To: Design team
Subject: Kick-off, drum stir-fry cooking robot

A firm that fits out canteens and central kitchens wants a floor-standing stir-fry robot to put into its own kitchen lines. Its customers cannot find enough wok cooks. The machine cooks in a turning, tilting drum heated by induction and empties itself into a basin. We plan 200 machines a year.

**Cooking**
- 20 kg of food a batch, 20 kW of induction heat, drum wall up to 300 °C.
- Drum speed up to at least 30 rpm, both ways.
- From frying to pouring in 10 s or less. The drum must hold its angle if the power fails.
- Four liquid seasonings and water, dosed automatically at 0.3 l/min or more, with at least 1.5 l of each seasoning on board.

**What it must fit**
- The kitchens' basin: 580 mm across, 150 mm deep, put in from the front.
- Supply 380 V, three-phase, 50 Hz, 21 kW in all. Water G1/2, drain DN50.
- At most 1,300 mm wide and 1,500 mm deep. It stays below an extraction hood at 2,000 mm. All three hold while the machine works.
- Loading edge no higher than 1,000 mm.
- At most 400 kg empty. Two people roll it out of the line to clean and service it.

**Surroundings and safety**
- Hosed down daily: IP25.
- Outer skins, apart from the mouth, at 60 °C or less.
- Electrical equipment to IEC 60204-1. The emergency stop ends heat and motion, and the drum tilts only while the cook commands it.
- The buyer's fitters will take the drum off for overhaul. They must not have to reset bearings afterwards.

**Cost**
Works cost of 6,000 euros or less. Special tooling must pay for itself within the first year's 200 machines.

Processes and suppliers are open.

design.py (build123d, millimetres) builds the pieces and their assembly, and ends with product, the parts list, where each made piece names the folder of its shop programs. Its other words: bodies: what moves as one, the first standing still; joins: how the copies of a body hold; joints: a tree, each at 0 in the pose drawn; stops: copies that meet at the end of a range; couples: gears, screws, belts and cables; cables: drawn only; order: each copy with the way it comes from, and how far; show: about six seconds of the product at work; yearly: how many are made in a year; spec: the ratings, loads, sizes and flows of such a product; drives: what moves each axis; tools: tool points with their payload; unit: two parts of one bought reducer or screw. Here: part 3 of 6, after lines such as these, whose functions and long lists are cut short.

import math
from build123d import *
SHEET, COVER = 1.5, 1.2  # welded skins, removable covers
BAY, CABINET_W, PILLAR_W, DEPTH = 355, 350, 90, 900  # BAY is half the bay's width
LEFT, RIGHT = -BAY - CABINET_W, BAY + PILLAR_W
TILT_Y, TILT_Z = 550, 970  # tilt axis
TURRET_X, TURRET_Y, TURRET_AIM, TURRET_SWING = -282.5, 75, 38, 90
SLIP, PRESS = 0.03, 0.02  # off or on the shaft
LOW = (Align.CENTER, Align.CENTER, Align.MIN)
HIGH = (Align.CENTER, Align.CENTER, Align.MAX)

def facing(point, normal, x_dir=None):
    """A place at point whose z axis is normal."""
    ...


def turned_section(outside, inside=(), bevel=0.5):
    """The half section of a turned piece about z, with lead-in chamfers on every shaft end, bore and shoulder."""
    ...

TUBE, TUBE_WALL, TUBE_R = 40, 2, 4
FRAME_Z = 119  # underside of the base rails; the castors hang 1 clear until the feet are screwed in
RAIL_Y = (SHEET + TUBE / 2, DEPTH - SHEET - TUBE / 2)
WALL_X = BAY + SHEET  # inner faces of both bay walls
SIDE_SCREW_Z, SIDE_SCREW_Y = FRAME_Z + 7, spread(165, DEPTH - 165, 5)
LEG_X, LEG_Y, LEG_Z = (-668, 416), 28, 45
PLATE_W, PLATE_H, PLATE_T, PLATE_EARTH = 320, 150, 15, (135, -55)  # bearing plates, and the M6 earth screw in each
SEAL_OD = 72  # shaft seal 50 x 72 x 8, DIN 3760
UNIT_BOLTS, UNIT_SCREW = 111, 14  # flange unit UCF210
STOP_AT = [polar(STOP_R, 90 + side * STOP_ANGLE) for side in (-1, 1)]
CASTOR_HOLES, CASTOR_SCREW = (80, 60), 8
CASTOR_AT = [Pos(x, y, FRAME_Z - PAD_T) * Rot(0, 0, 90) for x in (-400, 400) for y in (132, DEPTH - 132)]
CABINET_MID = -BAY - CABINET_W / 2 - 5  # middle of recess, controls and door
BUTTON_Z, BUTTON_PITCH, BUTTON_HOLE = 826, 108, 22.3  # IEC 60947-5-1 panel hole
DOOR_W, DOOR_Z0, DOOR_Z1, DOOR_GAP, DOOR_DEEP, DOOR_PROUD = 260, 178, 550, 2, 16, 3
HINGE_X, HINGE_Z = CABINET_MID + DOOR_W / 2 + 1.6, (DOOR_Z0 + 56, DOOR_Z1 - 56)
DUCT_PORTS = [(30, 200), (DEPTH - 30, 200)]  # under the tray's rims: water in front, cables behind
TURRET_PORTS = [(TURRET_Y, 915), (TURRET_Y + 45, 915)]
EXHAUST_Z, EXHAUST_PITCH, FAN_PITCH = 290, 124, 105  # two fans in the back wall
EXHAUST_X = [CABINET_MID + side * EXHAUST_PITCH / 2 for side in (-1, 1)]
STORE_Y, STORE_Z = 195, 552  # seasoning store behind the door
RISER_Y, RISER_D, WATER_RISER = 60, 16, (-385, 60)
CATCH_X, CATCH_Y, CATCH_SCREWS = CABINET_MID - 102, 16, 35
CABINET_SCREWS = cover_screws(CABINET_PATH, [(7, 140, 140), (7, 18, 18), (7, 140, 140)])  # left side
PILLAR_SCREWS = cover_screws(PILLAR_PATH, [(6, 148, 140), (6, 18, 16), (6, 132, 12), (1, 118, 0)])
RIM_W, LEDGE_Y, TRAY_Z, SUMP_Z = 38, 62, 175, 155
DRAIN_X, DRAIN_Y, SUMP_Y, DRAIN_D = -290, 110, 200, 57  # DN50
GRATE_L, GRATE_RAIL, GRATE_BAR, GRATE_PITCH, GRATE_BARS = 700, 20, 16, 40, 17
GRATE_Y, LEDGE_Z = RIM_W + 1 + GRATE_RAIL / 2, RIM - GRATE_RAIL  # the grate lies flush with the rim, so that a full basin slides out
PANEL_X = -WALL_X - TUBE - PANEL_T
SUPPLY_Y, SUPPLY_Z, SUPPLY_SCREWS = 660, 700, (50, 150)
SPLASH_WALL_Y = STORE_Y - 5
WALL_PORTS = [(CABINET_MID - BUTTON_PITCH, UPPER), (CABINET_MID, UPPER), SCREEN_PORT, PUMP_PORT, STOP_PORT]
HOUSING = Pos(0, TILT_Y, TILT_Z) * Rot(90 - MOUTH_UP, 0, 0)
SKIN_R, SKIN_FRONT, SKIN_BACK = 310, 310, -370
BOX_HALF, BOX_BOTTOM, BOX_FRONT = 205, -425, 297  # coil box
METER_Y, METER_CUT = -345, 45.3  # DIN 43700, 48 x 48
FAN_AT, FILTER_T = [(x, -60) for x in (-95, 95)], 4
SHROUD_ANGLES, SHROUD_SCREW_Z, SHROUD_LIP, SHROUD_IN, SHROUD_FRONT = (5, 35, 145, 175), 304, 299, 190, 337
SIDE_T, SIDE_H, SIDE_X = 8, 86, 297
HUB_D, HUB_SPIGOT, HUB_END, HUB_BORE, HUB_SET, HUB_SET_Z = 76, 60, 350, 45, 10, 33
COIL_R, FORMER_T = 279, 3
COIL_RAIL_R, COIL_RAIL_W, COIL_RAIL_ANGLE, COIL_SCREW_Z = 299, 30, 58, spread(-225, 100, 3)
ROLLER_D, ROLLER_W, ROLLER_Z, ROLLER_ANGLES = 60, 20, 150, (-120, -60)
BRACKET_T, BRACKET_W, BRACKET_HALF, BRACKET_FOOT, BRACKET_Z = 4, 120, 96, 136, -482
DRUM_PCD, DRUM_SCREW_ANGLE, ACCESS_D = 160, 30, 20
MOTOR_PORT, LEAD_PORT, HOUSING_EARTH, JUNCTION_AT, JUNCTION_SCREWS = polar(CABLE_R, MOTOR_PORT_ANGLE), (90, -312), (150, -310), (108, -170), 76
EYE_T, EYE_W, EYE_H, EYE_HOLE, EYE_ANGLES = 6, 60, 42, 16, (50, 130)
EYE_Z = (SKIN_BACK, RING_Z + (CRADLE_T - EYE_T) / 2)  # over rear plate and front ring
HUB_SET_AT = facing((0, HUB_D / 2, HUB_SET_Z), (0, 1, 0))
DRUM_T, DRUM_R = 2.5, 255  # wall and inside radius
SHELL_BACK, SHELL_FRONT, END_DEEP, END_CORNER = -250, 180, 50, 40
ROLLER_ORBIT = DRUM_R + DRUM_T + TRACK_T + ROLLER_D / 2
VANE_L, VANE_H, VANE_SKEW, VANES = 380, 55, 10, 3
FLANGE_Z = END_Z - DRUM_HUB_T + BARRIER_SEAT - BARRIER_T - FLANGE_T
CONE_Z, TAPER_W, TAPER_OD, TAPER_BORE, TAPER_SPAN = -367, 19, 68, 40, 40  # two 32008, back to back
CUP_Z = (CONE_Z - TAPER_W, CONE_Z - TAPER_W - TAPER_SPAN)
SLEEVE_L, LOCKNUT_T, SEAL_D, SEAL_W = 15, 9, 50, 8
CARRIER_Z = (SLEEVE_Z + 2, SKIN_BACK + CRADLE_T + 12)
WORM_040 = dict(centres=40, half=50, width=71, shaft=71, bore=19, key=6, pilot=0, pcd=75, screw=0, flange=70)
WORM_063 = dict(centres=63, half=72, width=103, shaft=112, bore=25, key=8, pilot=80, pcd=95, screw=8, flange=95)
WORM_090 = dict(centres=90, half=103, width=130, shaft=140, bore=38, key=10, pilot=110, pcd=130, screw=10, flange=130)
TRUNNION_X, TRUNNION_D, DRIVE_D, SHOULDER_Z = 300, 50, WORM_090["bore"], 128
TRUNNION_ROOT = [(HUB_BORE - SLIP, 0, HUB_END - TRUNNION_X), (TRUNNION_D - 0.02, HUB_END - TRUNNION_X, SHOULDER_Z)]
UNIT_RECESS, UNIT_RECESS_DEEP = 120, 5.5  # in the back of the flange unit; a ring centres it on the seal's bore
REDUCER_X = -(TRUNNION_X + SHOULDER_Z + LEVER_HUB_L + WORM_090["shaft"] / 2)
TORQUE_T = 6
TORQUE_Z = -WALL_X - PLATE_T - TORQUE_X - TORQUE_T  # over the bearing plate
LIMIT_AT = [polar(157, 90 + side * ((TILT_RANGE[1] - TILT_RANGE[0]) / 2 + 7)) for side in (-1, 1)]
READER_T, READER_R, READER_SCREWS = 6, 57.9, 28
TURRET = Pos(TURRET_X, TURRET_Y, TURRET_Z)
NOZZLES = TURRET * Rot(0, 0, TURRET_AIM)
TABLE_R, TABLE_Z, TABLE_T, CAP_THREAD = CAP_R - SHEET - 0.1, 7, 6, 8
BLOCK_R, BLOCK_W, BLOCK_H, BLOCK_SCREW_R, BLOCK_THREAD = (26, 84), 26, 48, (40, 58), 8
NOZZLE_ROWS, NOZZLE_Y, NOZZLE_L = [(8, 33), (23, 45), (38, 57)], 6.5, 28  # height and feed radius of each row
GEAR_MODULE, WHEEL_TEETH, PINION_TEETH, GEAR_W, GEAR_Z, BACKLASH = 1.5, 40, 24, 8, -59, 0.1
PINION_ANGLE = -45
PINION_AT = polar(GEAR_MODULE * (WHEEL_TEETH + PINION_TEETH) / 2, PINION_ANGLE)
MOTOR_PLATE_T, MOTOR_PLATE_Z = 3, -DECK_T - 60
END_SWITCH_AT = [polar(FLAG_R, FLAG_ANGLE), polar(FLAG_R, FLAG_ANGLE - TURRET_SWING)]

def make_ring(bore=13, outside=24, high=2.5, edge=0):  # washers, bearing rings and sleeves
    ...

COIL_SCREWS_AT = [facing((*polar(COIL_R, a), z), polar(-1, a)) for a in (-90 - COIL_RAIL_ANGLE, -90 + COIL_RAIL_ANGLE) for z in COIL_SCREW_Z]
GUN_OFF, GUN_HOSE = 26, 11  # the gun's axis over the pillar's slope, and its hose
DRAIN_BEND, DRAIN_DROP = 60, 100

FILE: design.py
def make_drain_flange():  # on the pan's floor at z = 0
    with BuildPart() as flange:
        revolve(turned_section([(DRAIN_D, -20, 0), (75, 0, 2)], [(DRAIN_D - 6, -20, 2)]), Axis.Z)
    return flange.part


def make_drain_elbow():  # screws on from below and points to +x
    with BuildPart() as elbow:
        with BuildLine(Plane.XZ) as way:
            FilletPolyline((0, -25), (0, -DRAIN_DROP), (DRAIN_BEND + 30, -DRAIN_DROP), radius=DRAIN_BEND)
        with BuildSketch(Plane.XY.offset(-25)):
            Circle(DRAIN_D / 2)
            Circle(DRAIN_D / 2 - 3, mode=Mode.SUBTRACT)
        sweep(path=way.wire())
        revolve(turned_section([(70, -26, -SHEET)], [(DRAIN_D - 4, -26, -22), (DRAIN_D, -22, -SHEET)], 0), Axis.Z)
    return elbow.part


def make_hose_tag():
    with BuildPart() as tag:
        add(make_ring(GUN_HOSE, 20, 14, 2))
        with Locations((0, 0, 7)):
            Box(4, 38, 8)
        Hole(GUN_HOSE / 2)
    return tag.part


# ---------------------------------------------------------------- catalogue units
# Flange bearing unit UCF210
UNIT_A = 143  # side of the flange
UNIT_W = 112  # hub diameter at the flange
UNIT_HOLE = 16  # bolt hole
UNIT_G = 18  # flange thickness
UNIT_HUB = 40  # height of the housing
UNIT_I = 22  # height of the bearing's middle
UNIT_SEAT = 90  # ball seat of the insert
UNIT_B = 51.6  # inner ring's length
UNIT_SHORT = 19  # inner ring from the middle to its short end
UNIT_BO = 24  # insert's outer ring width
UNIT_RIM = 62.5  # inner ring's outside
UNIT_GRUB = 10  # two grub screws, 120 degrees apart
UNIT_TURNS = (-100, 20)  # where they stand
UNIT_END = 9  # grub screws from the long end


def make_flange_bearing_unit_housing():
    with BuildPart() as housing:
        with BuildSketch():
            RectangleRounded(UNIT_A, UNIT_A, (UNIT_A - UNIT_BOLTS) / 2)
        extrude(amount=UNIT_G)
        fillet(housing.edges().group_by(Axis.Z)[-1], 1.5)
        with Locations((0, 0, UNIT_G)):
            Cone(UNIT_W / 2 - 0.5, 0.46 * UNIT_W, UNIT_HUB - UNIT_G, align=LOW)
        with Locations(Pos(0, 0, (UNIT_G + UNIT_HUB) / 2 + 1) * Rot(0, 0, -90) * Rot(0, 90, 0)):  # the grease nipple
            Cylinder(3.5, UNIT_W / 2 + 4, align=LOW)
            Cylinder(2.2, UNIT_W / 2 + 8, align=LOW)
        with Locations((0, 0, UNIT_I)):
            Sphere(UNIT_SEAT / 2 + 0.05, mode=Mode.SUBTRACT)  # the insert swivels in this seat
        with Locations((0, 0, UNIT_I / 2)):
            Box(UNIT_SEAT + 0.1, UNIT_BO + 0.6, UNIT_I, mode=Mode.SUBTRACT)  # the insert goes in here, turned on edge
        Cylinder(UNIT_RECESS / 2, UNIT_RECESS_DEEP, align=LOW, mode=Mode.SUBTRACT)  # centring recess
        with GridLocations(UNIT_BOLTS, UNIT_BOLTS, 2, 2):
            Cylinder(UNIT_HOLE / 2, 3 * UNIT_G, mode=Mode.SUBTRACT)
    return housing.part


def make_flange_bearing_unit_outer_ring():
    with BuildPart() as ring:
        Sphere(UNIT_SEAT / 2)
        Cylinder(UNIT_SEAT, UNIT_BO, mode=Mode.INTERSECT)
        Cylinder(UNIT_RIM / 2 + 0.05, UNIT_BO, mode=Mode.SUBTRACT)
        with Locations((0, 0, -UNIT_BO / 2), (0, 0, UNIT_BO / 2)):
            Cylinder(0.2 * UNIT_RIM + 0.3 * UNIT_SEAT, 2.4, mode=Mode.SUBTRACT)  # the seals lie a little deep
    return Pos(0, 0, UNIT_I) * ring.part


def make_flange_bearing_unit_inner_ring():
    with BuildPart() as ring:
        Cylinder(UNIT_RIM / 2, UNIT_B, align=LOW)
        chamfer(ring.edges().filter_by(GeomType.CIRCLE), 0.6)
        Cylinder(TRUNNION_D / 2, 3 * UNIT_B, mode=Mode.SUBTRACT)
        for turn in UNIT_TURNS:
            side = Pos(0, 0, UNIT_B - UNIT_END) * Rot(0, 0, turn) * Pos(UNIT_RIM / 2, 0, 0) * Rot(0, 90, 0)
            with Locations(side):
                Hole(UNIT_GRUB / 2, depth=10)
    return Pos(0, 0, UNIT_I - UNIT_SHORT) * ring.part


# Taper roller bearing 32008
TAPER_B = 19  # width of the inner ring
TAPER_CW = 14.5  # width of the outer ring
TAPER_RI = 1  # inner ring: corner radius at the back, smallest
TAPER_RO = 1.0  # outer ring: corner radius at the back, smallest
TAPER_ROLLER = 6.6  # roller diameter, middle
TAPER_N = 22  # rollers
TAPER_ANGLE = 13.856  # outer raceway from the axis
TAPER_LEAN = 12.358  # roller axis from the shaft's axis
TAPER_APEX = -114.304  # height where the cones meet
TAPER_S = 126.157  # from there to the roller's middle


def make_taper_roller_bearing_outer_ring():
    slope = math.tan(math.radians(TAPER_ANGLE))
    with BuildPart() as ring:
        Cylinder(TAPER_OD / 2, TAPER_CW, align=LOW)
        fillet(ring.edges().filter_by(GeomType.CIRCLE).sort_by(Axis.Z)[0], TAPER_RO)
        Cone(0.04 - TAPER_APEX * slope, 0.04 + (TAPER_CW - TAPER_APEX) * slope, TAPER_CW, align=LOW, mode=Mode.SUBTRACT)
    return ring.part


def make_taper_roller_bearing_inner_ring():
    half = math.radians(TAPER_ANGLE - TAPER_LEAN)  # the roller's own taper
    slope = math.tan(math.radians(TAPER_LEAN) - half)
    long = 0.68 * TAPER_B
    low, high = TAPER_W - 0.87 * TAPER_B, TAPER_W - 0.19 * TAPER_B  # the raceway lies between two ribs
    r_low, r_high = (low - TAPER_APEX) * slope + 0.05, (high - TAPER_APEX) * slope + 0.05
    cage = (TAPER_BORE + TAPER_OD) / 4 + 0.2 * TAPER_ROLLER
    flare = 0.41 * TAPER_B * math.tan(math.radians(TAPER_LEAN))
    with BuildPart() as ring:
        with Locations((0, 0, (low + high) / 2)):
            Cone(cage - flare, cage + flare, 0.82 * TAPER_B)
            Cone(cage - flare - 0.12 * TAPER_ROLLER, cage + flare - 0.12 * TAPER_ROLLER, 0.82 * TAPER_B, mode=Mode.SUBTRACT)
        with Locations(*[Rot(0, 0, 360 * k / TAPER_N) * Pos(0, 0, TAPER_APEX) * Rot(0, TAPER_LEAN, 0) * Pos(0, 0, TAPER_S) for k in range(TAPER_N)]):
            Cone((TAPER_S - long / 2) * math.tan(half), (TAPER_S + long / 2) * math.tan(half), long)
        with BuildSketch(Plane.XZ):
            Polygon((TAPER_BORE / 2, TAPER_W - TAPER_B), (r_low + 0.12 * TAPER_ROLLER, TAPER_W - TAPER_B), (r_low + 0.12 * TAPER_ROLLER, low), (r_low, low), (r_high, high),
                    (r_high + 0.35 * TAPER_ROLLER, high), (r_high + 0.35 * TAPER_ROLLER, TAPER_W), (TAPER_BORE / 2, TAPER_W), align=None)
        revolve(axis=Axis.Z)
        fillet(ring.edges().filter_by(GeomType.CIRCLE).group_by(Axis.Z)[-1].sort_by(SortBy.RADIUS)[0], TAPER_RI)
    return ring.part


# Shaft seal 50 x 72 x 8
SHAFT_SEAL_DUST = 1  # dust lips: 0 for type A, 1 for type AS


def make_shaft_seal():
    r, h, w = SEAL_D / 2, (SEAL_OD - SEAL_D) / 2, SEAL_W  # h is the room between shaft and housing
    ring = [(0.93, 0), (1, 0.1), (1, 0.9), (0.93, 1), (0.76, 1), (0.72, 0.95), (0.72, 0.28)]
    # the lip touches the shaft at 0.72 of the width: steep (45 deg) on the oil side, shallow (25 deg) on the air side
    lip = [(0.3, 0.28), (0.25, 0.42), (0.3, 0.56), (0.3, 0.76), (0.36, 0.8), (0.36, 0.88), (0.3, 0.95), (0.23, 0.95), (0, 0.72), (0.205, 0.28), (0.22, 0)]
    with BuildPart() as seal:
        with BuildSketch(Plane.XZ):
            with BuildLine():
                Polyline(*[(r + a * h, b * w) for a, b in ring], *[(r + a * w, b * w) for a, b in lip], close=True)
            make_face()
            with Locations((r + 0.34 * w, 0.66 * w)):
                Circle(0.07 * w)  # the garter spring, in its groove, a little to the air side of the edge
            if SHAFT_SEAL_DUST:
                with BuildLine():
                    Polyline(*[(r + a * w, b * w) for a, b in [(0.25, 0.02), (0.25, 0.2), (0, 0.1), (0, 0.04)]], close=True)
                make_face()
        revolve(axis=Axis.Z)
    return seal.part


# Magnetic ring encoder, with a bore of 38
ENCODER_D = 81.49  # ring diameter over its magnetic rim
ENCODER_WIDE = 10  # width of the magnetic rim
ENCODER_HUB = 56  # hub diameter
ENCODER_TALL = 18  # ring height with its hub
ENCODER_SET = 4  # set screws, two at 90 degrees
ENCODER_VERNIER = 127  # poles on a second track, by which the reader knows its place in the turn; 0 if incremental
ENCODER_GAP = 0.2  # air gap as drawn
ENCODER_RL = 35  # reader length, along the rim
ENCODER_RH = 25  # reader depth, away from the ring
ENCODER_RT = 10  # reader thickness, along the shaft
ENCODER_RS = 28  # between the reader's two M3 screws
ENCODER_RX = 17  # from the reader's sensing face to its screws
ENCODER_CABLE = 4.5  # cable diameter


def make_magnetic_encoder_reader():
    face = ENCODER_D / 2 + ENCODER_GAP
    with BuildPart() as reader:
        with Locations((face, 0, 0)):
            Box(ENCODER_RH, ENCODER_RL, ENCODER_RT, align=(Align.MIN, Align.CENTER, Align.MIN))
        fillet(reader.edges().filter_by(Axis.Z), 1.5)
        chamfer(reader.faces().sort_by(Axis.Z)[-1].edges(), 0.5)
        for wide, deep in ((3.4, ENCODER_RT), (5.8, 3.2)):  # slots for M3 socket heads, to set the air gap
            with BuildSketch(Plane.XY.offset(ENCODER_RT)):
                with Locations((face + ENCODER_RX, -ENCODER_RS / 2), (face + ENCODER_RX, ENCODER_RS / 2)):
                    SlotCenterToCenter(2, wide)
            extrude(amount=-deep, mode=Mode.SUBTRACT)
        with Locations(Location((face + ENCODER_RH, 0, ENCODER_RT / 2), (0, 90, 0))):
            Cylinder(ENCODER_CABLE / 2 + 1.2, 4, align=LOW)  # the cable's sleeve
        with Locations((face + 4, 0, ENCODER_RT)):
            Cylinder(1, 0.6, mode=Mode.SUBTRACT)  # marks the sensing point
    return reader.part


def make_magnetic_encoder_ring():
    up = (Align.CENTER, Align.CENTER, Align.MIN)
    with BuildPart() as ring:
        Cylinder(ENCODER_D / 2, ENCODER_WIDE, align=up)
        for z in (0, ENCODER_WIDE - 0.4):  # the edges of the magnetic rim, 1.5 mm thick
            with BuildSketch(Plane.XY.offset(z)):
                Circle(ENCODER_D / 2 - 1.5)
                Circle(ENCODER_D / 2 - 1.8, mode=Mode.SUBTRACT)
            extrude(amount=0.4, mode=Mode.SUBTRACT)
        if ENCODER_VERNIER:
            with BuildSketch(Plane.XY.offset(ENCODER_WIDE / 2 - 0.15)):  # parts the two tracks
                Circle(ENCODER_D / 2 + 1)
                Circle(ENCODER_D / 2 - 0.2, mode=Mode.SUBTRACT)
            extrude(amount=0.3, mode=Mode.SUBTRACT)
        Cylinder(ENCODER_HUB / 2, ENCODER_TALL, align=up)
        chamfer(ring.edges().group_by(Axis.Z)[-1], 0.5)
        Cylinder(DRIVE_D / 2, ENCODER_TALL, align=up, mode=Mode.SUBTRACT)
        for turn in (0, 90):
            with Locations(Location((0, 0, ENCODER_WIDE + 4), (-turn, 90 - turn, 0))):
                Cylinder(ENCODER_SET / 2, ENCODER_HUB, align=up, mode=Mode.SUBTRACT)
    return ring.part


# Worm gear motor 58 x 40
GEARMOTOR_BOX_L = 58  # gearbox length
GEARMOTOR_BOX_W = 40  # gearbox width
GEARMOTOR_BOX_H = 33  # gearbox height
GEARMOTOR_END = 18  # from the shaft to the gearbox's far end
GEARMOTOR_MOTOR = 31.5  # motor diameter
GEARMOTOR_MOTOR_L = 52  # motor length
GEARMOTOR_SHAFT = 8  # output shaft's diameter
GEARMOTOR_OUT = 15  # shaft beyond the mounting face
GEARMOTOR_FLAT = 7  # shaft across its flat
GEARMOTOR_FLAT_L = 12  # length of the flat
GEARMOTOR_BACK = 0  # shaft beyond the other side (0 = one shaft end)
GEARMOTOR_BOSS = 13  # diameter of the bush round the shaft
GEARMOTOR_BOSS_H = 1  # height of that bush
GEARMOTOR_HX = 48  # fixing holes, along the gearbox
GEARMOTOR_HY = 30  # fixing holes, across
GEARMOTOR_SCREW = 4  # fixing thread, metric coarse
GEARMOTOR_DEEP = 6  # depth of the thread


def make_gearmotor_gearbox():
    mid = GEARMOTOR_END - GEARMOTOR_BOX_L / 2
    with BuildPart() as gearbox:
        with Locations((mid, 0, -GEARMOTOR_BOX_H / 2)):
            Box(GEARMOTOR_BOX_L, GEARMOTOR_BOX_W, GEARMOTOR_BOX_H)
        fillet(gearbox.edges().filter_by(Axis.Z), 3)
        with BuildSketch(Plane.XY.offset(-2)):
            with Locations((mid, 0)):
                RectangleRounded(GEARMOTOR_BOX_L, GEARMOTOR_BOX_W, 3)
                RectangleRounded(GEARMOTOR_BOX_L - 0.8, GEARMOTOR_BOX_W - 0.8, 2.6, mode=Mode.SUBTRACT)
        extrude(amount=-0.4, mode=Mode.SUBTRACT)  # the joint under the cover plate
        with Locations((0, 0, GEARMOTOR_BOSS_H / 2)):
            Cylinder(GEARMOTOR_BOSS / 2, GEARMOTOR_BOSS_H)
        with Locations((0, 0, -GEARMOTOR_BOX_H / 2)):
            Cylinder(GEARMOTOR_SHAFT / 2 + 0.05, 2 * GEARMOTOR_BOX_H, mode=Mode.SUBTRACT)
        with Locations(*[(mid + x * GEARMOTOR_HX / 2, y * GEARMOTOR_HY / 2, -GEARMOTOR_DEEP / 2) for x in (-1, 1) for y in (-1, 1)]):
            Cylinder(GEARMOTOR_SCREW / 2, GEARMOTOR_DEEP, mode=Mode.SUBTRACT)
    return gearbox.part


def make_gearmotor_motor():
    back = GEARMOTOR_END - GEARMOTOR_BOX_L - GEARMOTOR_MOTOR_L
    with BuildPart() as motor:
        with Locations(Location((back + GEARMOTOR_MOTOR_L / 2, 0, -GEARMOTOR_BOX_H / 2), (0, 90, 0))):
            Cylinder(GEARMOTOR_MOTOR / 2, GEARMOTOR_MOTOR_L)
        fillet(motor.faces().sort_by(Axis.X)[0].edges(), 1.5)
        with Locations(Location((back - 1.2, 0, -GEARMOTOR_BOX_H / 2), (0, 90, 0))):
            Cylinder(GEARMOTOR_MOTOR * 0.2, 2.4)  # the rear bearing
    return motor.part


def make_gearmotor_tags():
    back = GEARMOTOR_END - GEARMOTOR_BOX_L - GEARMOTOR_MOTOR_L
    with BuildPart() as tags:
        with Locations((back - 4, GEARMOTOR_MOTOR * 0.33, -GEARMOTOR_BOX_H / 2), (back - 4, -GEARMOTOR_MOTOR * 0.33, -GEARMOTOR_BOX_H / 2)):
            Box(8, 0.5, 2.8)
            Cylinder(0.6, 3, rotation=(90, 0, 0), mode=Mode.SUBTRACT)
    return tags.part


def make_gearmotor_shaft():
    with BuildPart() as shaft:
        with Locations((0, 0, (GEARMOTOR_OUT - GEARMOTOR_BOX_H - GEARMOTOR_BACK) / 2)):
            Cylinder(GEARMOTOR_SHAFT / 2, GEARMOTOR_OUT + GEARMOTOR_BOX_H + GEARMOTOR_BACK)
        chamfer(shaft.edges().filter_by(GeomType.CIRCLE), 0.4)
        with Locations((GEARMOTOR_FLAT, 0, GEARMOTOR_OUT - GEARMOTOR_FLAT_L / 2)):
            Box(GEARMOTOR_SHAFT, GEARMOTOR_SHAFT, GEARMOTOR_FLAT_L, mode=Mode.SUBTRACT)
        if GEARMOTOR_BACK:
            with Locations((GEARMOTOR_FLAT, 0, GEARMOTOR_FLAT_L / 2 - GEARMOTOR_BOX_H - GEARMOTOR_BACK)):
                Box(GEARMOTOR_SHAFT, GEARMOTOR_SHAFT, GEARMOTOR_FLAT_L, mode=Mode.SUBTRACT)
    return shaft.part


# Swivel castor 80, heavy pattern
SWIVEL_D = 80  # wheel diameter
SWIVEL_W = 35  # tread width
SWIVEL_H = 108  # total height, floor to plate top
SWIVEL_PL = 100  # plate length
SWIVEL_PW = 85  # plate width
SWIVEL_PT = 3  # plate thickness
SWIVEL_HOLE = 9  # bolt hole
SWIVEL_OFF = 36  # axle behind the swivel axis
SWIVEL_HUB = 40  # hub length, between the fork's legs
SWIVEL_AXLE = 10  # axle bolt
SWIVEL_T = 3.5  # fork sheet thickness
SWIVEL_RACE = 64  # diameter of the swivel bearing
SWIVEL_RH = 10  # height of the swivel bearing


def make_castor_plate():
    with BuildPart() as plate:
        with Locations((0, 0, -SWIVEL_PT / 2)):
            Box(SWIVEL_PL, SWIVEL_PW, SWIVEL_PT)
        fillet(plate.edges().filter_by(Axis.Z), 2.5 * SWIVEL_PT)
        with GridLocations(*CASTOR_HOLES, 2, 2):
            Hole(SWIVEL_HOLE / 2)
        with Locations((0, 0, -SWIVEL_PT)):  # upper ball race
            Cone(0.36 * SWIVEL_RACE, 0.46 * SWIVEL_RACE, 0.45 * SWIVEL_RH, rotation=(180, 0, 0), align=LOW)
        floor = SWIVEL_PT + SWIVEL_RH + SWIVEL_T
        with Locations((0, 0, -floor / 2 - 0.2)):  # king pin, riveted under the fork
            Cylinder(SWIVEL_AXLE / 2 + 1, floor + 0.4 - SWIVEL_PT)
        with Locations((0, 0, -floor - 0.2)):
            Cone(0.8 * SWIVEL_AXLE + 1, 0.6 * SWIVEL_AXLE, 0.3 * SWIVEL_AXLE, rotation=(180, 0, 0), align=LOW)
        Cylinder(0.8 * SWIVEL_AXLE, SWIVEL_PT, mode=Mode.SUBTRACT)  # the pin's head lies sunk in the plate
    return plate.part


def make_castor_fork():
    top, axle = -SWIVEL_PT - SWIVEL_RH, SWIVEL_D / 2 - SWIVEL_H
    with BuildPart() as fork:
        with BuildSketch(Plane.YZ):  # bent sheet: a crown and two legs
            with Locations((0, top - SWIVEL_H)):
                RectangleRounded(SWIVEL_HUB + 2 * SWIVEL_T, 2 * SWIVEL_H, 2.5 * SWIVEL_T)
                RectangleRounded(SWIVEL_HUB, 2 * SWIVEL_H - 2 * SWIVEL_T, 1.5 * SWIVEL_T, mode=Mode.SUBTRACT)
        extrude(amount=2 * SWIVEL_D, both=True)
        with BuildSketch(Plane.XZ):  # outline from the side
            with Locations((-SWIVEL_OFF, axle)):
                Circle(1.3 * SWIVEL_AXLE)
            with Locations((0, top - SWIVEL_RH / 2)):
                Rectangle(SWIVEL_RACE, SWIVEL_RH)
            make_hull()
        extrude(amount=SWIVEL_D, both=True, mode=Mode.INTERSECT)
        with Locations((0, 0, top)):  # lower ball race
            Cone(SWIVEL_RACE / 2, 0.46 * SWIVEL_RACE, 0.5 * SWIVEL_RH, align=LOW)
        with Locations((0, 0, top)):
            Cylinder(SWIVEL_AXLE / 2 + 1.1, 3 * SWIVEL_RH, mode=Mode.SUBTRACT)
        with Locations(Location((-SWIVEL_OFF, 0, axle), (90, 0, 0))):
            Cylinder(SWIVEL_AXLE / 2, SWIVEL_HUB + 2 * SWIVEL_T + 1.6 * SWIVEL_AXLE)
        for side in (-1, 1):  # bolt head and nut
            with BuildSketch(Plane((-SWIVEL_OFF, side * (SWIVEL_HUB / 2 + SWIVEL_T), axle), (1, 0, 0), (0, side, 0))):
                RegularPolygon(0.8 * SWIVEL_AXLE, 6, major_radius=False)
            extrude(amount=0.65 * SWIVEL_AXLE)
    return fork.part


def make_castor_wheel():
    with BuildPart() as wheel:
        with Locations(Location((-SWIVEL_OFF, 0, SWIVEL_D / 2 - SWIVEL_H), (90, 0, 0))):
            Cylinder(SWIVEL_D / 2, SWIVEL_W)
        fillet(wheel.edges().filter_by(GeomType.CIRCLE), 0.16 * SWIVEL_W)
        for side in (-1, 1):
            with Locations(Location((-SWIVEL_OFF, side * SWIVEL_W / 2, SWIVEL_D / 2 - SWIVEL_H), (90, 0, 0))):
                Cylinder(0.38 * SWIVEL_D, 0.06 * SWIVEL_W, mode=Mode.SUBTRACT)  # the rim lies in from the tread
                Cylinder(0.33 * SWIVEL_D, 0.6 * SWIVEL_W, mode=Mode.SUBTRACT)
        with Locations(Location((-SWIVEL_OFF, 0, SWIVEL_D / 2 - SWIVEL_H), (90, 0, 0))):
            Cylinder(0.9 * SWIVEL_AXLE + 2, SWIVEL_HUB - 0.4)
            Cylinder(SWIVEL_AXLE / 2 + 0.1, 2 * SWIVEL_HUB, mode=Mode.SUBTRACT)
    return wheel.part


# Weld-on bullet hinge 10 x 40
BULLET_L = 40  # length
BULLET_D = 10  # barrel diameter
BULLET_PIN = 5.5  # pin diameter
BULLET_LIFT = 14  # height that the door lifts to come off
BULLET_RING = 1  # thickness of the brass ring between the halves


def hinge_barrel(side):
    """Half a barrel with its rounded end; side -1 is the lower half."""
    long = (BULLET_L - BULLET_RING) / 2
    with BuildPart() as half:
        with Locations(Location((0, side * (BULLET_L - long) / 2, BULLET_D / 2), (90, 0, 0))):
            Cylinder(BULLET_D / 2, long)
        fillet(half.edges().filter_by(GeomType.CIRCLE).sort_by(lambda e: side * e.center().Y)[-1], BULLET_D * 0.36)
    return half.part


def make_weld_on_hinge_lower_half():
    with BuildPart() as half:
        add(hinge_barrel(-1))
        with Locations((0, -BULLET_RING, 0)):  # foot
            Box(BULLET_D, 18, 2, align=(Align.MIN, Align.MAX, Align.MIN))
        with Locations(Location((0, (BULLET_LIFT - BULLET_RING) / 2, BULLET_D / 2), (90, 0, 0))):
            Cylinder(BULLET_PIN / 2, BULLET_LIFT + BULLET_RING)
        chamfer(half.edges().filter_by(GeomType.CIRCLE).sort_by(Axis.Y)[-1], BULLET_PIN * 0.15)
    return half.part


def make_weld_on_hinge_upper_half():
    with BuildPart() as half:
        add(hinge_barrel(1))
        with Locations((0, BULLET_RING, DOOR_PROUD)):  # foot
            Box(BULLET_D, 15, 2, align=(Align.MAX, Align.MIN, Align.MIN))
        with Locations(Location((0, BULLET_LIFT / 2, BULLET_D / 2), (90, 0, 0))):
            Cylinder(BULLET_PIN / 2 + 0.1, BULLET_LIFT + 2, mode=Mode.SUBTRACT)
    return half.part


def make_weld_on_hinge_ring():
    with BuildPart() as ring:
        with Locations(Location((0, 0, BULLET_D / 2), (90, 0, 0))):
            Cylinder(BULLET_D / 2, BULLET_RING - 0.04)
            Cylinder(BULLET_PIN / 2 + 0.1, BULLET_RING, mode=Mode.SUBTRACT)
    return ring.part


# Magnetic catch
MAGNETIC_CATCH_L = 46  # housing length
MAGNETIC_CATCH_W = 14  # depth of the catch, poles included
MAGNETIC_CATCH_H = 13  # housing height
MAGNETIC_CATCH_BLOCK = 24  # length of the housing's middle
MAGNETIC_CATCH_EAR = 3  # thickness of the ears
MAGNETIC_CATCH_SLOT = 3.5  # slot width
MAGNETIC_CATCH_SLOT_L = 6  # slot length, along the door's travel
MAGNETIC_CATCH_PROUD = 0.8  # how far the poles stand out of the housing
MAGNETIC_CATCH_POLE = 9  # height over both poles


def make_magnetic_catch_housing():
    middle = (MAGNETIC_CATCH_W + MAGNETIC_CATCH_PROUD) / 2
    with BuildPart() as housing:
        with Locations((0, middle, 0)):
            Box(MAGNETIC_CATCH_L, MAGNETIC_CATCH_W - MAGNETIC_CATCH_PROUD, MAGNETIC_CATCH_EAR, align=LOW)
            fillet(edges().filter_by(Axis.Z), 3)
            Box(MAGNETIC_CATCH_BLOCK, MAGNETIC_CATCH_W - MAGNETIC_CATCH_PROUD, MAGNETIC_CATCH_H, align=LOW)
        fillet(edges().filter_by(Axis.Y).group_by(Axis.Z)[-1], 1)
        with BuildSketch():
            with Locations((-CATCH_SCREWS / 2, middle), (CATCH_SCREWS / 2, middle)):
                SlotOverall(MAGNETIC_CATCH_SLOT_L, MAGNETIC_CATCH_SLOT, rotation=90)
        extrude(amount=MAGNETIC_CATCH_EAR, mode=Mode.SUBTRACT)
        with Locations((0, 0, MAGNETIC_CATCH_H / 2)):  # the magnet's pocket, with play so that the poles can settle on the strike
            Box(MAGNETIC_CATCH_BLOCK - 3.6, MAGNETIC_CATCH_W - 1.4, MAGNETIC_CATCH_POLE + 0.4, align=(Align.CENTER, Align.MIN, Align.CENTER), mode=Mode.SUBTRACT)
    return housing.part


def make_magnetic_catch_magnet():
    with BuildPart() as magnet:
        with Locations((0, 0, MAGNETIC_CATCH_H / 2)):
            Box(MAGNETIC_CATCH_BLOCK - 4, MAGNETIC_CATCH_W - 2.2, MAGNETIC_CATCH_POLE, align=(Align.CENTER, Align.MIN, Align.CENTER))
            Box(MAGNETIC_CATCH_BLOCK - 4, 2, MAGNETIC_CATCH_POLE - 3, align=(Align.CENTER, Align.MIN, Align.CENTER), mode=Mode.SUBTRACT)  # the magnet lies back between its poles
    return magnet.part


# Emergency stop button
ESTOP_D = 22  # threaded body in the hole
ESTOP_COLLAR = 29.5  # collar diameter
ESTOP_COLLAR_H = 11  # collar height
ESTOP_HEAD = 40  # mushroom head diameter
ESTOP_HEAD_H = 19  # head height
ESTOP_RISE = 39  # head's top above the panel, without a key
ESTOP_TRAVEL = 5  # travel to the latch
ESTOP_KEY_D = 0  # lock barrel in the head, 0 for twist release
ESTOP_PANEL = 2  # panel thickness that it is drawn for
ESTOP_MAX_PANEL = 5  # thickest panel
ESTOP_NUT = 29  # fixing ring diameter
ESTOP_NUT_H = 6  # fixing ring height
ESTOP_DEEP = 47  # depth behind the panel's front, without solder tabs
ESTOP_BLOCK_W = 10  # width of one contact block
ESTOP_BLOCK_L = 38  # length of the contact blocks
ESTOP_BLOCKS = 2  # contact blocks side by side
ESTOP_SCREW = 5.5  # head of a terminal screw, turned from behind (0: solder tabs)
ESTOP_TERM_W = 0  # solder tab's width (0: screw terminals)
ESTOP_TERM_T = 0  # solder tab's thickness
ESTOP_TERM_L = 0  # solder tab's length


def make_emergency_stop_body():
    with BuildPart() as body:
        Cylinder(ESTOP_COLLAR / 2, ESTOP_COLLAR_H, align=LOW)
        fillet(body.edges().group_by(Axis.Z)[-1], 1.2)
        Cylinder(ESTOP_D / 2, ESTOP_MAX_PANEL + ESTOP_NUT_H + 2, rotation=(180, 0, 0), align=LOW)
        with Locations((0, 0, ESTOP_COLLAR_H)):
            Cylinder(0.41 * ESTOP_D + 0.15, 2 * ESTOP_TRAVEL + 2, mode=Mode.SUBTRACT)  # the head's stem slides here
    return body.part

def make_emergency_stop_head():
    with BuildPart() as head:
        with Locations((0, 0, ESTOP_RISE - ESTOP_HEAD_H / 2)):
            Cylinder(ESTOP_HEAD / 2, ESTOP_HEAD_H)
        fillet(head.edges().group_by(Axis.Z)[-1], 0.5 * ESTOP_HEAD_H)
        fillet(head.edges().group_by(Axis.Z)[0], 1.5)
        with Locations((0, 0, ESTOP_COLLAR_H - 0.8)):
            Cylinder(0.41 * ESTOP_D, ESTOP_RISE - ESTOP_COLLAR_H - 2, align=LOW)
        if ESTOP_KEY_D:
            with Locations((0, 0, ESTOP_RISE - 1)):
                Cylinder(ESTOP_KEY_D / 2, 5, align=LOW)
            with Locations((0, 0, ESTOP_RISE + 4)):
                Box(2, 0.55 * ESTOP_KEY_D, 6, mode=Mode.SUBTRACT)  # keyway
        else:
            with BuildSketch(Plane.XY.offset(ESTOP_RISE)):  # arrows that show the way to turn
                for a in (0, 120, 240):
                    SlotArc(CenterArc((0, 0), 0.19 * ESTOP_HEAD, a, 60), 0.035 * ESTOP_HEAD)
                    with Locations(Location((0.19 * ESTOP_HEAD * math.cos(math.radians(a)), 0.19 * ESTOP_HEAD * math.sin(math.radians(a)), 0), (0, 0, a + 30))):
                        RegularPolygon(0.07 * ESTOP_HEAD, 3)
            extrude(amount=-0.7, mode=Mode.SUBTRACT)
    return head.part


def make_emergency_stop_nut():
    with BuildPart() as nut:
        with Locations((0, 0, -ESTOP_PANEL - ESTOP_NUT_H / 2)):
            Cylinder(ESTOP_NUT / 2, ESTOP_NUT_H)
            with PolarLocations(ESTOP_NUT / 2, 12):
                Cylinder(0.05 * ESTOP_NUT, ESTOP_NUT_H, mode=Mode.SUBTRACT)
            Cylinder(ESTOP_D / 2, ESTOP_NUT_H, mode=Mode.SUBTRACT)
    return nut.part


def make_emergency_stop_contacts():
    top = -ESTOP_MAX_PANEL - ESTOP_NUT_H - 2
    with BuildPart() as contacts:
        with Locations((0, 0, top - 3)):
            Box(ESTOP_COLLAR, ESTOP_COLLAR, 6)  # coupling on the body's end
        fillet(contacts.edges().filter_by(Axis.Z), 2)
        with Locations((0, 0, (top - 6 - ESTOP_DEEP) / 2)):
            with GridLocations(ESTOP_BLOCK_W, 0, ESTOP_BLOCKS, 1):
                Box(ESTOP_BLOCK_W - 0.3, ESTOP_BLOCK_L, ESTOP_DEEP + top - 6)
        if ESTOP_SCREW:
            with GridLocations(ESTOP_BLOCK_W, ESTOP_BLOCK_L, ESTOP_BLOCKS, 2):
                with Locations((0, 0, 8 - ESTOP_DEEP)):
                    Box(4.5, 12, 4.5, mode=Mode.SUBTRACT)  # the wire goes in at the block's end
            with GridLocations(ESTOP_BLOCK_W, ESTOP_BLOCK_L - 10, ESTOP_BLOCKS, 2):
                with Locations((0, 0, -ESTOP_DEEP)):
                    Cylinder(ESTOP_SCREW / 2 + 0.5, 6, mode=Mode.SUBTRACT)
                with Locations((0, 0, 2.2 - ESTOP_DEEP)):
                    Cylinder(ESTOP_SCREW / 2, 2.4)  # terminal screw, sunk
                with Locations((0, 0, 1 - ESTOP_DEEP)):
                    Box(ESTOP_SCREW, 1, 1.6, mode=Mode.SUBTRACT)
        else:
            with Locations((0, 0, -ESTOP_DEEP - ESTOP_TERM_L / 2)):
                with GridLocations(ESTOP_BLOCK_W, ESTOP_BLOCK_L - 1.6 * ESTOP_TERM_W, ESTOP_BLOCKS, 2):
                    Box(ESTOP_TERM_W, ESTOP_TERM_T, ESTOP_TERM_L)
    return contacts.part


# Start button
PUSH_BUTTON_BEZEL = 29.5  # bezel diameter
PUSH_BUTTON_BEZEL_H = 11  # bezel height
PUSH_BUTTON_THREAD = 22  # barrel thread, major diameter
PUSH_BUTTON_BUTTON = 22.5  # button diameter
PUSH_BUTTON_RAISE = 0  # button's top above the bezel
PUSH_BUTTON_TRAVEL = 4  # button travel
PUSH_BUTTON_PANEL = 2  # panel thickness for which the nut is drawn
PUSH_BUTTON_BLOCKS = [-10, 0, 10]  # x of each contact block's middle
PUSH_BUTTON_BLOCK_L = 40  # contact block length, along y
PUSH_BUTTON_DEPTH = 52  # depth behind the panel's front


def make_start_barrel():
    with BuildPart() as barrel:
        with Locations((0, 0, PUSH_BUTTON_BEZEL_H / 2)):
            Cylinder(PUSH_BUTTON_BEZEL / 2, PUSH_BUTTON_BEZEL_H)
        chamfer(barrel.edges().sort_by(Axis.Z)[-1], 2.2)
        with Locations((0, 0, -9)):
            Cylinder(PUSH_BUTTON_THREAD / 2, 18)
        with Locations((0, 0, 1)):
            Cylinder(PUSH_BUTTON_BUTTON / 2 + 0.15, 20, align=LOW, mode=Mode.SUBTRACT)
        with Locations((0, PUSH_BUTTON_THREAD / 2, -0.8)):
            Box(3, 2.4, 1.6)  # key for the notch in the panel
    return barrel.part


def make_start_button():
    with BuildPart() as button:
        with Locations((0, 0, 1.2 + PUSH_BUTTON_TRAVEL)):
            Cylinder(PUSH_BUTTON_BUTTON / 2, PUSH_BUTTON_BEZEL_H + PUSH_BUTTON_RAISE - 1.2 - PUSH_BUTTON_TRAVEL, align=LOW)
        fillet(button.edges().sort_by(Axis.Z)[-1], 0.8)
    return button.part


def make_start_nut():
    with BuildPart() as nut:
        with BuildSketch(Plane.XY.offset(-PUSH_BUTTON_PANEL)):
            Circle(14)
            with PolarLocations(14, 12):
                Circle(1, mode=Mode.SUBTRACT)  # grips for the ring spanner
            Circle(PUSH_BUTTON_THREAD / 2 + 0.05, mode=Mode.SUBTRACT)
        extrude(amount=-5)
    return nut.part


def make_start_blocks():
    with BuildPart() as blocks:
        with BuildSketch(Plane.XY.offset(-14)):
            RectangleRounded(30, PUSH_BUTTON_BLOCK_L, 2)  # collar that clips on the barrel
        extrude(amount=-10)
        with Locations((0, 0, -14)):
            Cylinder(PUSH_BUTTON_THREAD / 2 + 0.05, 8, mode=Mode.SUBTRACT)
        with Locations(*[(x, 0, -12 - PUSH_BUTTON_DEPTH / 2) for x in PUSH_BUTTON_BLOCKS]):
            Box(9.6, PUSH_BUTTON_BLOCK_L - 2, PUSH_BUTTON_DEPTH - 24)
        with Locations(*[(x, s * (PUSH_BUTTON_BLOCK_L / 2 - 6), -PUSH_BUTTON_DEPTH) for x in PUSH_BUTTON_BLOCKS for s in (-1, 1)]):
            Cylinder(3.3, 8, mode=Mode.SUBTRACT)  # terminal screws
        with Locations(*[(x, s * (PUSH_BUTTON_BLOCK_L / 2 - 6), -PUSH_BUTTON_DEPTH + 3) for x in PUSH_BUTTON_BLOCKS for s in (-1, 1)]):
            Cylinder(2.8, 2.4)
            Box(6, 0.8, 1.2, align=HIGH, mode=Mode.SUBTRACT)
    return blocks.part


# Fan 120 x 38
FAN_S = 120  # side of the square frame
FAN_T = 38  # depth of the frame
FAN_HOLE = 4.3  # screw hole
FAN_FL = 5  # thickness of each of the two flanges
FAN_BORE = 115.6  # air duct's inner diameter
FAN_HUB = 54  # rotor hub's diameter
FAN_BLADES = 5  # blades
FAN_ARMS = 4  # struts that hold the motor
FAN_ARM = 4.5  # depth of the struts
FAN_WIRE = 1.6  # lead's outer diameter


def make_fan_frame():
    with BuildPart() as frame:
        with BuildSketch(Plane.XY, Plane.XY.offset(FAN_T - FAN_FL)):
            RectangleRounded(FAN_S, FAN_S, (FAN_S - FAN_PITCH) * 0.42)
        extrude(amount=FAN_FL)
        with Locations((0, 0, FAN_T / 2)):
            Cylinder(FAN_S / 2 - 0.2, FAN_T)
            Cylinder(FAN_BORE / 2, FAN_T, mode=Mode.SUBTRACT)
        with Locations((0, 0, FAN_ARM / 2)):
            Cylinder(FAN_HUB / 2, FAN_ARM)  # motor's base, with the circuit board inside
        reach = (FAN_BORE + 1 - FAN_HUB) / 2 + 1
        for k in range(FAN_ARMS):
            with Locations(Location((0, 0, 0), (0, 0, 360 / FAN_ARMS * k - 90)) * Location((FAN_HUB / 2 - 1 + reach / 2, 0, FAN_ARM / 2))):
                Box(reach, 2 * FAN_WIRE + 1.4, FAN_ARM)
        with Locations(*[(x, y, FAN_T / 2) for x in (-FAN_PITCH / 2, FAN_PITCH / 2) for y in (-FAN_PITCH / 2, FAN_PITCH / 2)]):
            Cylinder(FAN_HOLE / 2, FAN_T, mode=Mode.SUBTRACT)
        with Locations((0, -FAN_HUB / 2 + 1 - FAN_S / 2, FAN_WIRE / 2)):
            Box(2 * FAN_WIRE + 0.1, FAN_S, FAN_WIRE + 0.1, mode=Mode.SUBTRACT)  # the leads' channel, out through the flange
    return frame.part


def make_fan_rotor():
    low, high = FAN_ARM + 0.4, FAN_T - 0.5
    tall, tip = high - low - 0.8, FAN_BORE / 2 - 0.012 * FAN_S - 0.1
    with BuildPart() as blade:
        for r, lean in ((FAN_HUB / 2 - 0.6, 48), (tip + 2, 28)):
            c, s = math.cos(math.radians(lean)), math.sin(math.radians(lean))
            half = tall / s / 2 * 0.94
            with BuildSketch(Plane((r, 0, (low + high) / 2), (0, c, s), (1, 0, 0))):
                with BuildLine():
                    ThreePointArc((-half, 0), (0, half * 0.14 + 0.5 + FAN_S / 150), (half, 0))
                    ThreePointArc((half, 0), (0, half * 0.14), (-half, 0))
                make_face()
        loft()
        with Locations((0, 0, (low + high) / 2)):
            Cylinder(tip, high - low, mode=Mode.INTERSECT)
    with BuildPart() as rotor:
        with Locations((0, 0, (low + high) / 2)):
            Cylinder(FAN_HUB / 2, high - low)
        fillet(rotor.edges().group_by(Axis.Z)[-1], FAN_HUB * 0.04)
        for k in range(FAN_BLADES):
            add(blade.part.rotate(Axis.Z, 360 / FAN_BLADES * k))
    return rotor.part


# Power supply 24 V 350 W
PSU_L = 215  # length
PSU_W = 115  # width
PSU_H = 30  # height
PSU_HOLES = [(x * SUPPLY_SCREWS[1] / 2, y * SUPPLY_SCREWS[0] / 2) for x in (-1, 1) for y in (-1, 1)]  # threaded holes in the base, x and y
PSU_THREAD = 4  # their thread
PSU_SCREW_IN = 4  # how deep a screw may enter the base
PSU_ENDS = 9  # screw terminals
PSU_PITCH = 9.5  # terminals, centre to centre
PSU_STEP = 17  # length of the terminals' end
PSU_VENTS = [14, 12]  # ventilation holes along and across
PSU_VENT_X = 26.5  # middle of the ventilation holes
PSU_FAN = [60]  # fan diameter; none if it cools by itself


def make_power_supply():
    edge = PSU_L / 2 - PSU_STEP  # the cover ends here, the terminals begin
    side = -PSU_W / 2 + 3 + PSU_ENDS * PSU_PITCH / 2  # middle of the terminals
    low = Align.CENTER, Align.CENTER, Align.MIN
    with BuildPart() as supply:
        with Locations((-PSU_STEP / 2, 0, 0)):
            Box(PSU_L - PSU_STEP, PSU_W, PSU_H, align=low)
        Box(PSU_L, PSU_W, 1.5, align=low)
        with Locations((edge + PSU_STEP / 2 - 1, side, 0)):
            Box(PSU_STEP - 2, PSU_ENDS * PSU_PITCH + 1.5, PSU_H - 13, align=low)
        with Locations(*[(edge + PSU_STEP / 2 - 1, side + (k - PSU_ENDS / 2) * PSU_PITCH, 0) for k in range(PSU_ENDS + 1)]):
            Box(PSU_STEP - 2, 1.5, PSU_H - 5, align=low)
        with Locations(*[(edge + PSU_STEP / 2, side + (k + 0.5 - PSU_ENDS / 2) * PSU_PITCH, PSU_H - 13) for k in range(PSU_ENDS)]):
            Cylinder(PSU_PITCH * 0.35, 2.5, align=low)  # terminal screws
        with Locations(*[(edge + PSU_STEP / 2, side + (k + 0.5 - PSU_ENDS / 2) * PSU_PITCH, PSU_H - 10.5) for k in range(PSU_ENDS)]):
            Box(PSU_PITCH * 0.6, 1, 1.6, mode=Mode.SUBTRACT)
        with Locations(Location((edge, PSU_W / 2 - 5, PSU_H / 2), (0, 90, 0))):
            Cylinder(2.5, 4, align=low)  # trims the output voltage
        with Locations((PSU_VENT_X, 0, PSU_H)):
            with GridLocations(8, 8, *PSU_VENTS):
                Cylinder(2.5, 2, mode=Mode.SUBTRACT)
        for fan in PSU_FAN:
            with BuildSketch(Plane.XY.offset(PSU_H)):
                with Locations((-PSU_L / 2 + fan / 2 + 8, 0)):
                    for r in (1, 0.78, 0.56):
                        Circle(r * fan / 2)
                        Circle(r * fan / 2 - 4, mode=Mode.SUBTRACT)
                    Rectangle(fan, 3, mode=Mode.SUBTRACT)
                    Rectangle(3, fan, mode=Mode.SUBTRACT)
            extrude(amount=-1, mode=Mode.SUBTRACT)
        with Locations(*[(x, y, 0) for x, y in PSU_HOLES]):
            Cylinder(PSU_THREAD / 2, PSU_SCREW_IN, align=low, mode=Mode.SUBTRACT)
    return supply.part


# Cable gland M40
CABLE_GLAND_D = 40  # entry thread, major diameter
CABLE_GLAND_TL = 15  # length of the entry thread, from the hexagon
CABLE_GLAND_RING = 1  # sealing ring under the hexagon, squeezed
CABLE_GLAND_S = 53  # spanner size of body and dome nut
CABLE_GLAND_H = 46  # height above the panel, tightened
CABLE_GLAND_HEX = 11.0  # top of the body's hexagon above the panel
CABLE_GLAND_NECK = 46.3  # neck inside the dome nut
CABLE_GLAND_SEAL = 39.4  # outside of the seal
CABLE_GLAND_CMAX = 32  # thickest cable
CABLE_GLAND_NS = 50  # spanner size of the locknut
CABLE_GLAND_NT = 9.5  # thickness of the locknut
CABLE_GLAND_PANEL = 2  # panel between sealing ring and locknut, as drawn


def cable_gland_helper(s, z, h):
    with BuildPart() as hexagon:
        with Locations((0, 0, z)):
            Cylinder(0.578 * s, h, align=LOW)
        chamfer(hexagon.faces().sort_by(Axis.Z)[-1].edges(), 0.05 * s)
        with BuildSketch(Plane.XY.offset(z)):
            RegularPolygon(s / 2, 6, major_radius=False)
        extrude(amount=h, mode=Mode.INTERSECT)
    return hexagon.part


def make_cable_gland_body():
    r, top, end = CABLE_GLAND_D / 2, 0.66 * CABLE_GLAND_H, CABLE_GLAND_RING - CABLE_GLAND_TL
    with BuildPart() as body:
        add(cable_gland_helper(CABLE_GLAND_S, CABLE_GLAND_RING, CABLE_GLAND_HEX - CABLE_GLAND_RING))
        with BuildSketch(Plane.XZ):  # entry thread below, neck for the dome nut above
            Polygon((0, end), (r - 0.7, end), (r, end + 0.7), (r, CABLE_GLAND_RING + 0.5), (CABLE_GLAND_NECK / 2, CABLE_GLAND_RING + 0.5), (CABLE_GLAND_NECK / 2, top), (0, top), align=None)
        revolve(axis=Axis.Z)
        with BuildSketch(Plane.XZ):  # cable bore, and the pocket of the seal
            Polygon((0, -CABLE_GLAND_TL - 1), (CABLE_GLAND_CMAX / 2 + 0.4, -CABLE_GLAND_TL - 1), (CABLE_GLAND_CMAX / 2 + 0.4, CABLE_GLAND_HEX), (CABLE_GLAND_SEAL / 2, CABLE_GLAND_HEX), (CABLE_GLAND_SEAL / 2, top + 1), (0, top + 1), align=None)
        revolve(axis=Axis.Z, mode=Mode.SUBTRACT)
    return body.part


def make_cable_gland_seal():
    with BuildPart() as seal:
        with BuildSketch(Plane.XZ):
            Polygon((CABLE_GLAND_CMAX / 2, CABLE_GLAND_HEX), (CABLE_GLAND_SEAL / 2 - 0.05, CABLE_GLAND_HEX), (CABLE_GLAND_SEAL / 2 - 0.05, 0.7 * CABLE_GLAND_H), (CABLE_GLAND_CMAX / 2 + 0.6, 0.93 * CABLE_GLAND_H), (CABLE_GLAND_CMAX / 2, 0.93 * CABLE_GLAND_H), align=None)
        revolve(axis=Axis.Z)
        with BuildSketch():  # the sealing ring under the hexagon
            Circle(CABLE_GLAND_S / 2)
            Circle(CABLE_GLAND_D / 2 + 0.1, mode=Mode.SUBTRACT)
        extrude(amount=CABLE_GLAND_RING)
    return seal.part


def make_cable_gland_dome_nut():
    low, mouth = CABLE_GLAND_HEX + 1, CABLE_GLAND_CMAX / 2 + 0.7
    with BuildPart() as nut:
        add(cable_gland_helper(CABLE_GLAND_S, low, 0.64 * CABLE_GLAND_H - low))
        with BuildSketch(Plane.XZ):  # the rounded dome
            with BuildLine():
                Polyline((0, low), (0.48 * CABLE_GLAND_S, low), (0.48 * CABLE_GLAND_S, 0.7 * CABLE_GLAND_H))
                RadiusArc((0.48 * CABLE_GLAND_S, 0.7 * CABLE_GLAND_H), (mouth + 0.5, CABLE_GLAND_H), -0.42 * CABLE_GLAND_S)
                Polyline((mouth + 0.5, CABLE_GLAND_H), (0, CABLE_GLAND_H), (0, low))
            make_face()
        revolve(axis=Axis.Z)
        with BuildSketch(Plane.XZ):  # thread, then the cone that squeezes the seal
            Polygon((0, low - 1), (CABLE_GLAND_NECK / 2 + 0.05, low - 1), (CABLE_GLAND_NECK / 2 + 0.05, 0.67 * CABLE_GLAND_H), (CABLE_GLAND_SEAL / 2, 0.7 * CABLE_GLAND_H + 0.1), (mouth, 0.93 * CABLE_GLAND_H), (mouth, CABLE_GLAND_H + 1), (0, CABLE_GLAND_H + 1), align=None)
        revolve(axis=Axis.Z, mode=Mode.SUBTRACT)
    return nut.part


def make_cable_gland_locknut():
    with BuildPart() as nut:
        add(cable_gland_helper(CABLE_GLAND_NS, CABLE_GLAND_PANEL, CABLE_GLAND_NT), rotation=(180, 0, 0))
        Cylinder(CABLE_GLAND_D / 2 + 0.05, 4 * CABLE_GLAND_H, mode=Mode.SUBTRACT)
    return nut.part


# ---------------------------------------------------------------- where the pieces stand
UP, DOWN, FRONT, BACK, TO_LEFT, TO_RIGHT = (0, 0, 1), (0, 0, -1), (0, -1, 0), (0, 1, 0), (-1, 0, 0), (1, 0, 0)
FLIP = Rot(180, 0, 0)


def point(place, x=0, y=0, z=0):
    return tuple((place * Pos(x, y, z)).position)


def way(place, x=0, y=0, z=1):
    return tuple((place * Pos(x, y, z)).position - place.position)


def grid(place, pitch, z=0):
    return [place * Pos(x * pitch[0] / 2, y * pitch[1] / 2, z) for x in (-1, 1) for y in (-1, 1)]


def circle(place, pcd, count, z=0, first=0):
    return [place * Pos(*polar(pcd / 2, first + 360 * k / count), z) for k in range(count)]


def sideways(x):
    """The place of a flat piece that is drawn in y and z."""
    return facing((x, 0, 0), TO_RIGHT, BACK)


def on_panel(y, z, out=0):
    return facing((PANEL_X - out, y, z), TO_LEFT, FRONT)


# frame and skins
RAIL_Z, CROSS_Y = FRAME_Z + TUBE / 2, RAIL_Y[0] + TUBE / 2
LEGS_AT = [Pos(x, y) for x in LEG_X for y in (LEG_Y, DEPTH - LEG_Y)]
FORKS_AT = [place * Rot(0, 0, turn) for place, turn in zip(CASTOR_AT, (0, 0, 180, 180))]
CASTOR_SCREWS_AT = [place * FLIP for castor in CASTOR_AT for place in grid(castor, CASTOR_HOLES, -SWIVEL_PT)]
PLATES_AT = [facing((side * WALL_X, TILT_Y, TILT_Z), (side, 0, 0), (0, side, 0)) for side in (-1, 1)]
SKIRT_SCREWS = [(y, SIDE_SCREW_Z) for y in SIDE_SCREW_Y]
COVER_SCREWS_AT = [facing((LEFT, *p), TO_LEFT) for p in CABINET_SCREWS + SKIRT_SCREWS] + [facing((RIGHT, *p), TO_RIGHT) for p in PILLAR_SCREWS + SKIRT_SCREWS]
GROMMETS_AT = [facing((-BAY, *p), TO_LEFT) for p in DUCT_PORTS + TURRET_PORTS] + [facing((BAY, *p), TO_RIGHT) for p in DUCT_PORTS] + [Pos(*WATER_RISER, STORE_Z - SHEET)]
SPLASH_WALL_AT = facing((0, SPLASH_WALL_Y, 0), FRONT, TO_RIGHT)
GROMMETS_AT += [SPLASH_WALL_AT * Pos(p) for p in WALL_PORTS]
HINGES_AT = [facing((HINGE_X, 0, z), FRONT, TO_RIGHT) for z in HINGE_Z]
CATCH_AT = facing((CATCH_X, CATCH_Y, STORE_Z - SHEET), DOWN, TO_LEFT)
CATCH_SCREWS_AT = [CATCH_AT * Pos(side * CATCH_SCREWS / 2, 7.4, MAGNETIC_CATCH_EAR) for side in (-1, 1)]
DRAIN_AT = Pos(DRAIN_X, DRAIN_Y, SUMP_Z)
GRATE_Z = LEDGE_Z + GRATE_RAIL
EXHAUSTS_AT = [facing((x, DEPTH - SHEET, EXHAUST_Z), FRONT, TO_RIGHT) for x in EXHAUST_X]
EXHAUST_SCREWS_AT = [place * FLIP for fan in EXHAUSTS_AT for place in grid(fan, (FAN_PITCH, FAN_PITCH), -SHEET)]

# housing and drum
SIDES_AT = [HOUSING * facing((side * SIDE_X, 0, 0), (side, 0, 0), UP) for side in (-1, 1)]
COIL_RAILS_AT = [HOUSING * facing(polar(COIL_RAIL_R, a), polar(1, a), UP) for a in (-90 - COIL_RAIL_ANGLE, -90 + COIL_RAIL_ANGLE)]
SPACERS_AT = [HOUSING * place * FLIP * Pos(0, 0, FORMER_T) for place in COIL_SCREWS_AT]
EYES_AT = [HOUSING * Rot(0, 0, a) * Pos(0, 0, z) for a in EYE_ANGLES for z in EYE_Z]
BEHIND = HOUSING * Pos(0, 0, SKIN_BACK)
ROLLERS_AT = [HOUSING * Pos(*polar(ROLLER_ORBIT, a), ROLLER_Z) for a in ROLLER_ANGLES]
SHROUDS_AT = [HOUSING * Rot(0, 0, half) * Pos(0, 0, SHROUD_FRONT) * Rot(0, 180, 0) for half in (0, 180)]
FANS_AT = [HOUSING * facing((x, BOX_BOTTOM + SHEET + FAN_T, z), (0, -1, 0), (1, 0, 0)) for x, z in FAN_AT]
FAN_SCREWS_AT = [place for fan in FANS_AT for place in grid(fan, (FAN_PITCH, FAN_PITCH), FAN_T + SHEET + FILTER_T)]
METER_AT, METER = HOUSING * Pos(0, METER_Y, BOX_FRONT), dict(front=(48, 48), proud=4, window=(36, 22))
JUNCTION_BOX_AT = BEHIND * Pos(JUNCTION_AT) * FLIP
VANES_AT = [HOUSING * Rot(0, 0, 360 * k / VANES) * Pos(0, -DRUM_R, (SHELL_BACK + SHELL_FRONT) / 2) * Rot(0, 90 + VANE_SKEW, 0) * Pos(0, 0, -DRUM_T / 2) for k in range(VANES)]
FLANGE_AT = HOUSING * Rot(0, 0, DRUM_SCREW_ANGLE) * Pos(0, 0, FLANGE_Z)
TAPERS_AT = [HOUSING * Pos(0, 0, CUP_Z[0]), HOUSING * Pos(0, 0, CUP_Z[1]) * FLIP]
SPIN_SEALS_AT = [HOUSING * Pos(0, 0, CARRIER_Z[1] - 0.5) * FLIP, HOUSING * Pos(0, 0, CARRIER_Z[0] + 0.5)]
SPIN_WHEEL_AT = HOUSING * Pos(0, 0, BRACKET_Z - WORM_063["width"] / 2)
SPIN_CASE_AT = SPIN_WHEEL_AT * Rot(0, 0, -90)


def worm_place(case, size):
    return case * facing((0, -size["centres"], 0), (1, 0, 0))


def motor_place(case, size, box_side=1):
    return case * facing((size["flange"], -size["centres"], 0), (-1, 0, 0), (0, 0, box_side))


def key_place(shaft, d, key):
    return shaft * Pos(d / 2 - key[1], 0, (key[2] + key[3]) / 2)


SPIN_WORM_AT, SPIN_MOTOR_AT = worm_place(SPIN_CASE_AT, WORM_063), motor_place(SPIN_CASE_AT, WORM_063)

# tilt joint
TRUNNIONS_AT = [place * Pos(0, 0, TRUNNION_X - SIDE_X) for place in SIDES_AT]
HUB_SCREWS_AT = [place * HUB_SET_AT * Pos(0, 0, 16 - (HUB_D - HUB_BORE + SLIP) / 2) for place in SIDES_AT]
UNITS_AT = [place * Pos(0, 0, PLATE_T) for place in PLATES_AT]
UNIT_WASHERS_AT = [place for unit in UNITS_AT for place in grid(unit, (UNIT_BOLTS, UNIT_BOLTS), UNIT_G)]
GRUB_Z = UNIT_I - UNIT_SHORT + UNIT_B - UNIT_END
GRUBS_AT = [unit * facing((*polar(TRUNNION_ROOT[1][0] / 2 + 8, a), GRUB_Z), polar(1, a)) for unit in UNITS_AT for a in UNIT_TURNS]
LEVER_AT = TRUNNIONS_AT[0] * Pos(0, 0, SHOULDER_Z)
STOPS_AT = [UNITS_AT[0] * Pos(p) for p in STOP_AT]
TORQUE_AT = UNITS_AT[0] * Pos(0, 0, TORQUE_Z)
LIMITS_AT = [TORQUE_AT * Pos(*p, TORQUE_T) for p in LIMIT_AT]
TILT_CASE_AT = facing((REDUCER_X, TILT_Y, TILT_Z), TO_RIGHT, BACK)
TILT_WORM_AT = worm_place(TILT_CASE_AT, WORM_090)
PRIMARY_AT = facing(point(TILT_WORM_AT, z=WORM_090["flange"] + WORM_040["width"] / 2), FRONT, DOWN)
PRIMARY_WORM_AT, TILT_MOTOR_AT = worm_place(PRIMARY_AT, WORM_040), motor_place(PRIMARY_AT, WORM_040, -1)
READER_PLATE_AT = facing((REDUCER_X - WORM_090["width"] / 2, TILT_Y, TILT_Z), TO_LEFT, FRONT)
ENCODER_AT = READER_PLATE_AT * Pos(0, 0, READER_T)
ENCODER_SCREWS_AT = [ENCODER_AT * facing((*polar((DRIVE_D - SLIP) / 2 + 10, a), 14), polar(1, a)) for a in (0, 90)]

# turret
PINION_TURN = PINION_ANGLE + 180 - (TURRET_AIM - PINION_ANGLE) * WHEEL_TEETH / PINION_TEETH + 180 / PINION_TEETH
PINION = TURRET * Pos(*PINION_AT, GEAR_Z) * Rot(0, 0, PINION_TURN)
WHEEL = NOZZLES * Pos(0, 0, GEAR_Z)
BLOCK = NOZZLES * Pos(0, 0, TABLE_Z + TABLE_T)
UNDER_PLATE = TURRET * Pos(0, 0, MOTOR_PLATE_Z - MOTOR_PLATE_T)
FEEDS = [(r, y, z) for z, r in NOZZLE_ROWS for y in (-NOZZLE_Y, NOZZLE_Y)]
NOZZLES_AT = [BLOCK * facing((BLOCK_R[1], y, z), (1, 0, 0)) for _, y, z in FEEDS]
BARBS_AT = [BLOCK * Pos(r, y, BLOCK_H) for r, y, _ in FEEDS]
END_SWITCHES_AT = [UNDER_PLATE * Pos(p) * FLIP for p in END_SWITCH_AT]

# controls and liquids
START_AT, KNOB_AT, STOP_BUTTON_AT = (facing((CABINET_MID + k * BUTTON_PITCH, 0, BUTTON_Z), FRONT, TO_RIGHT) for k in (-1, 0, 1))
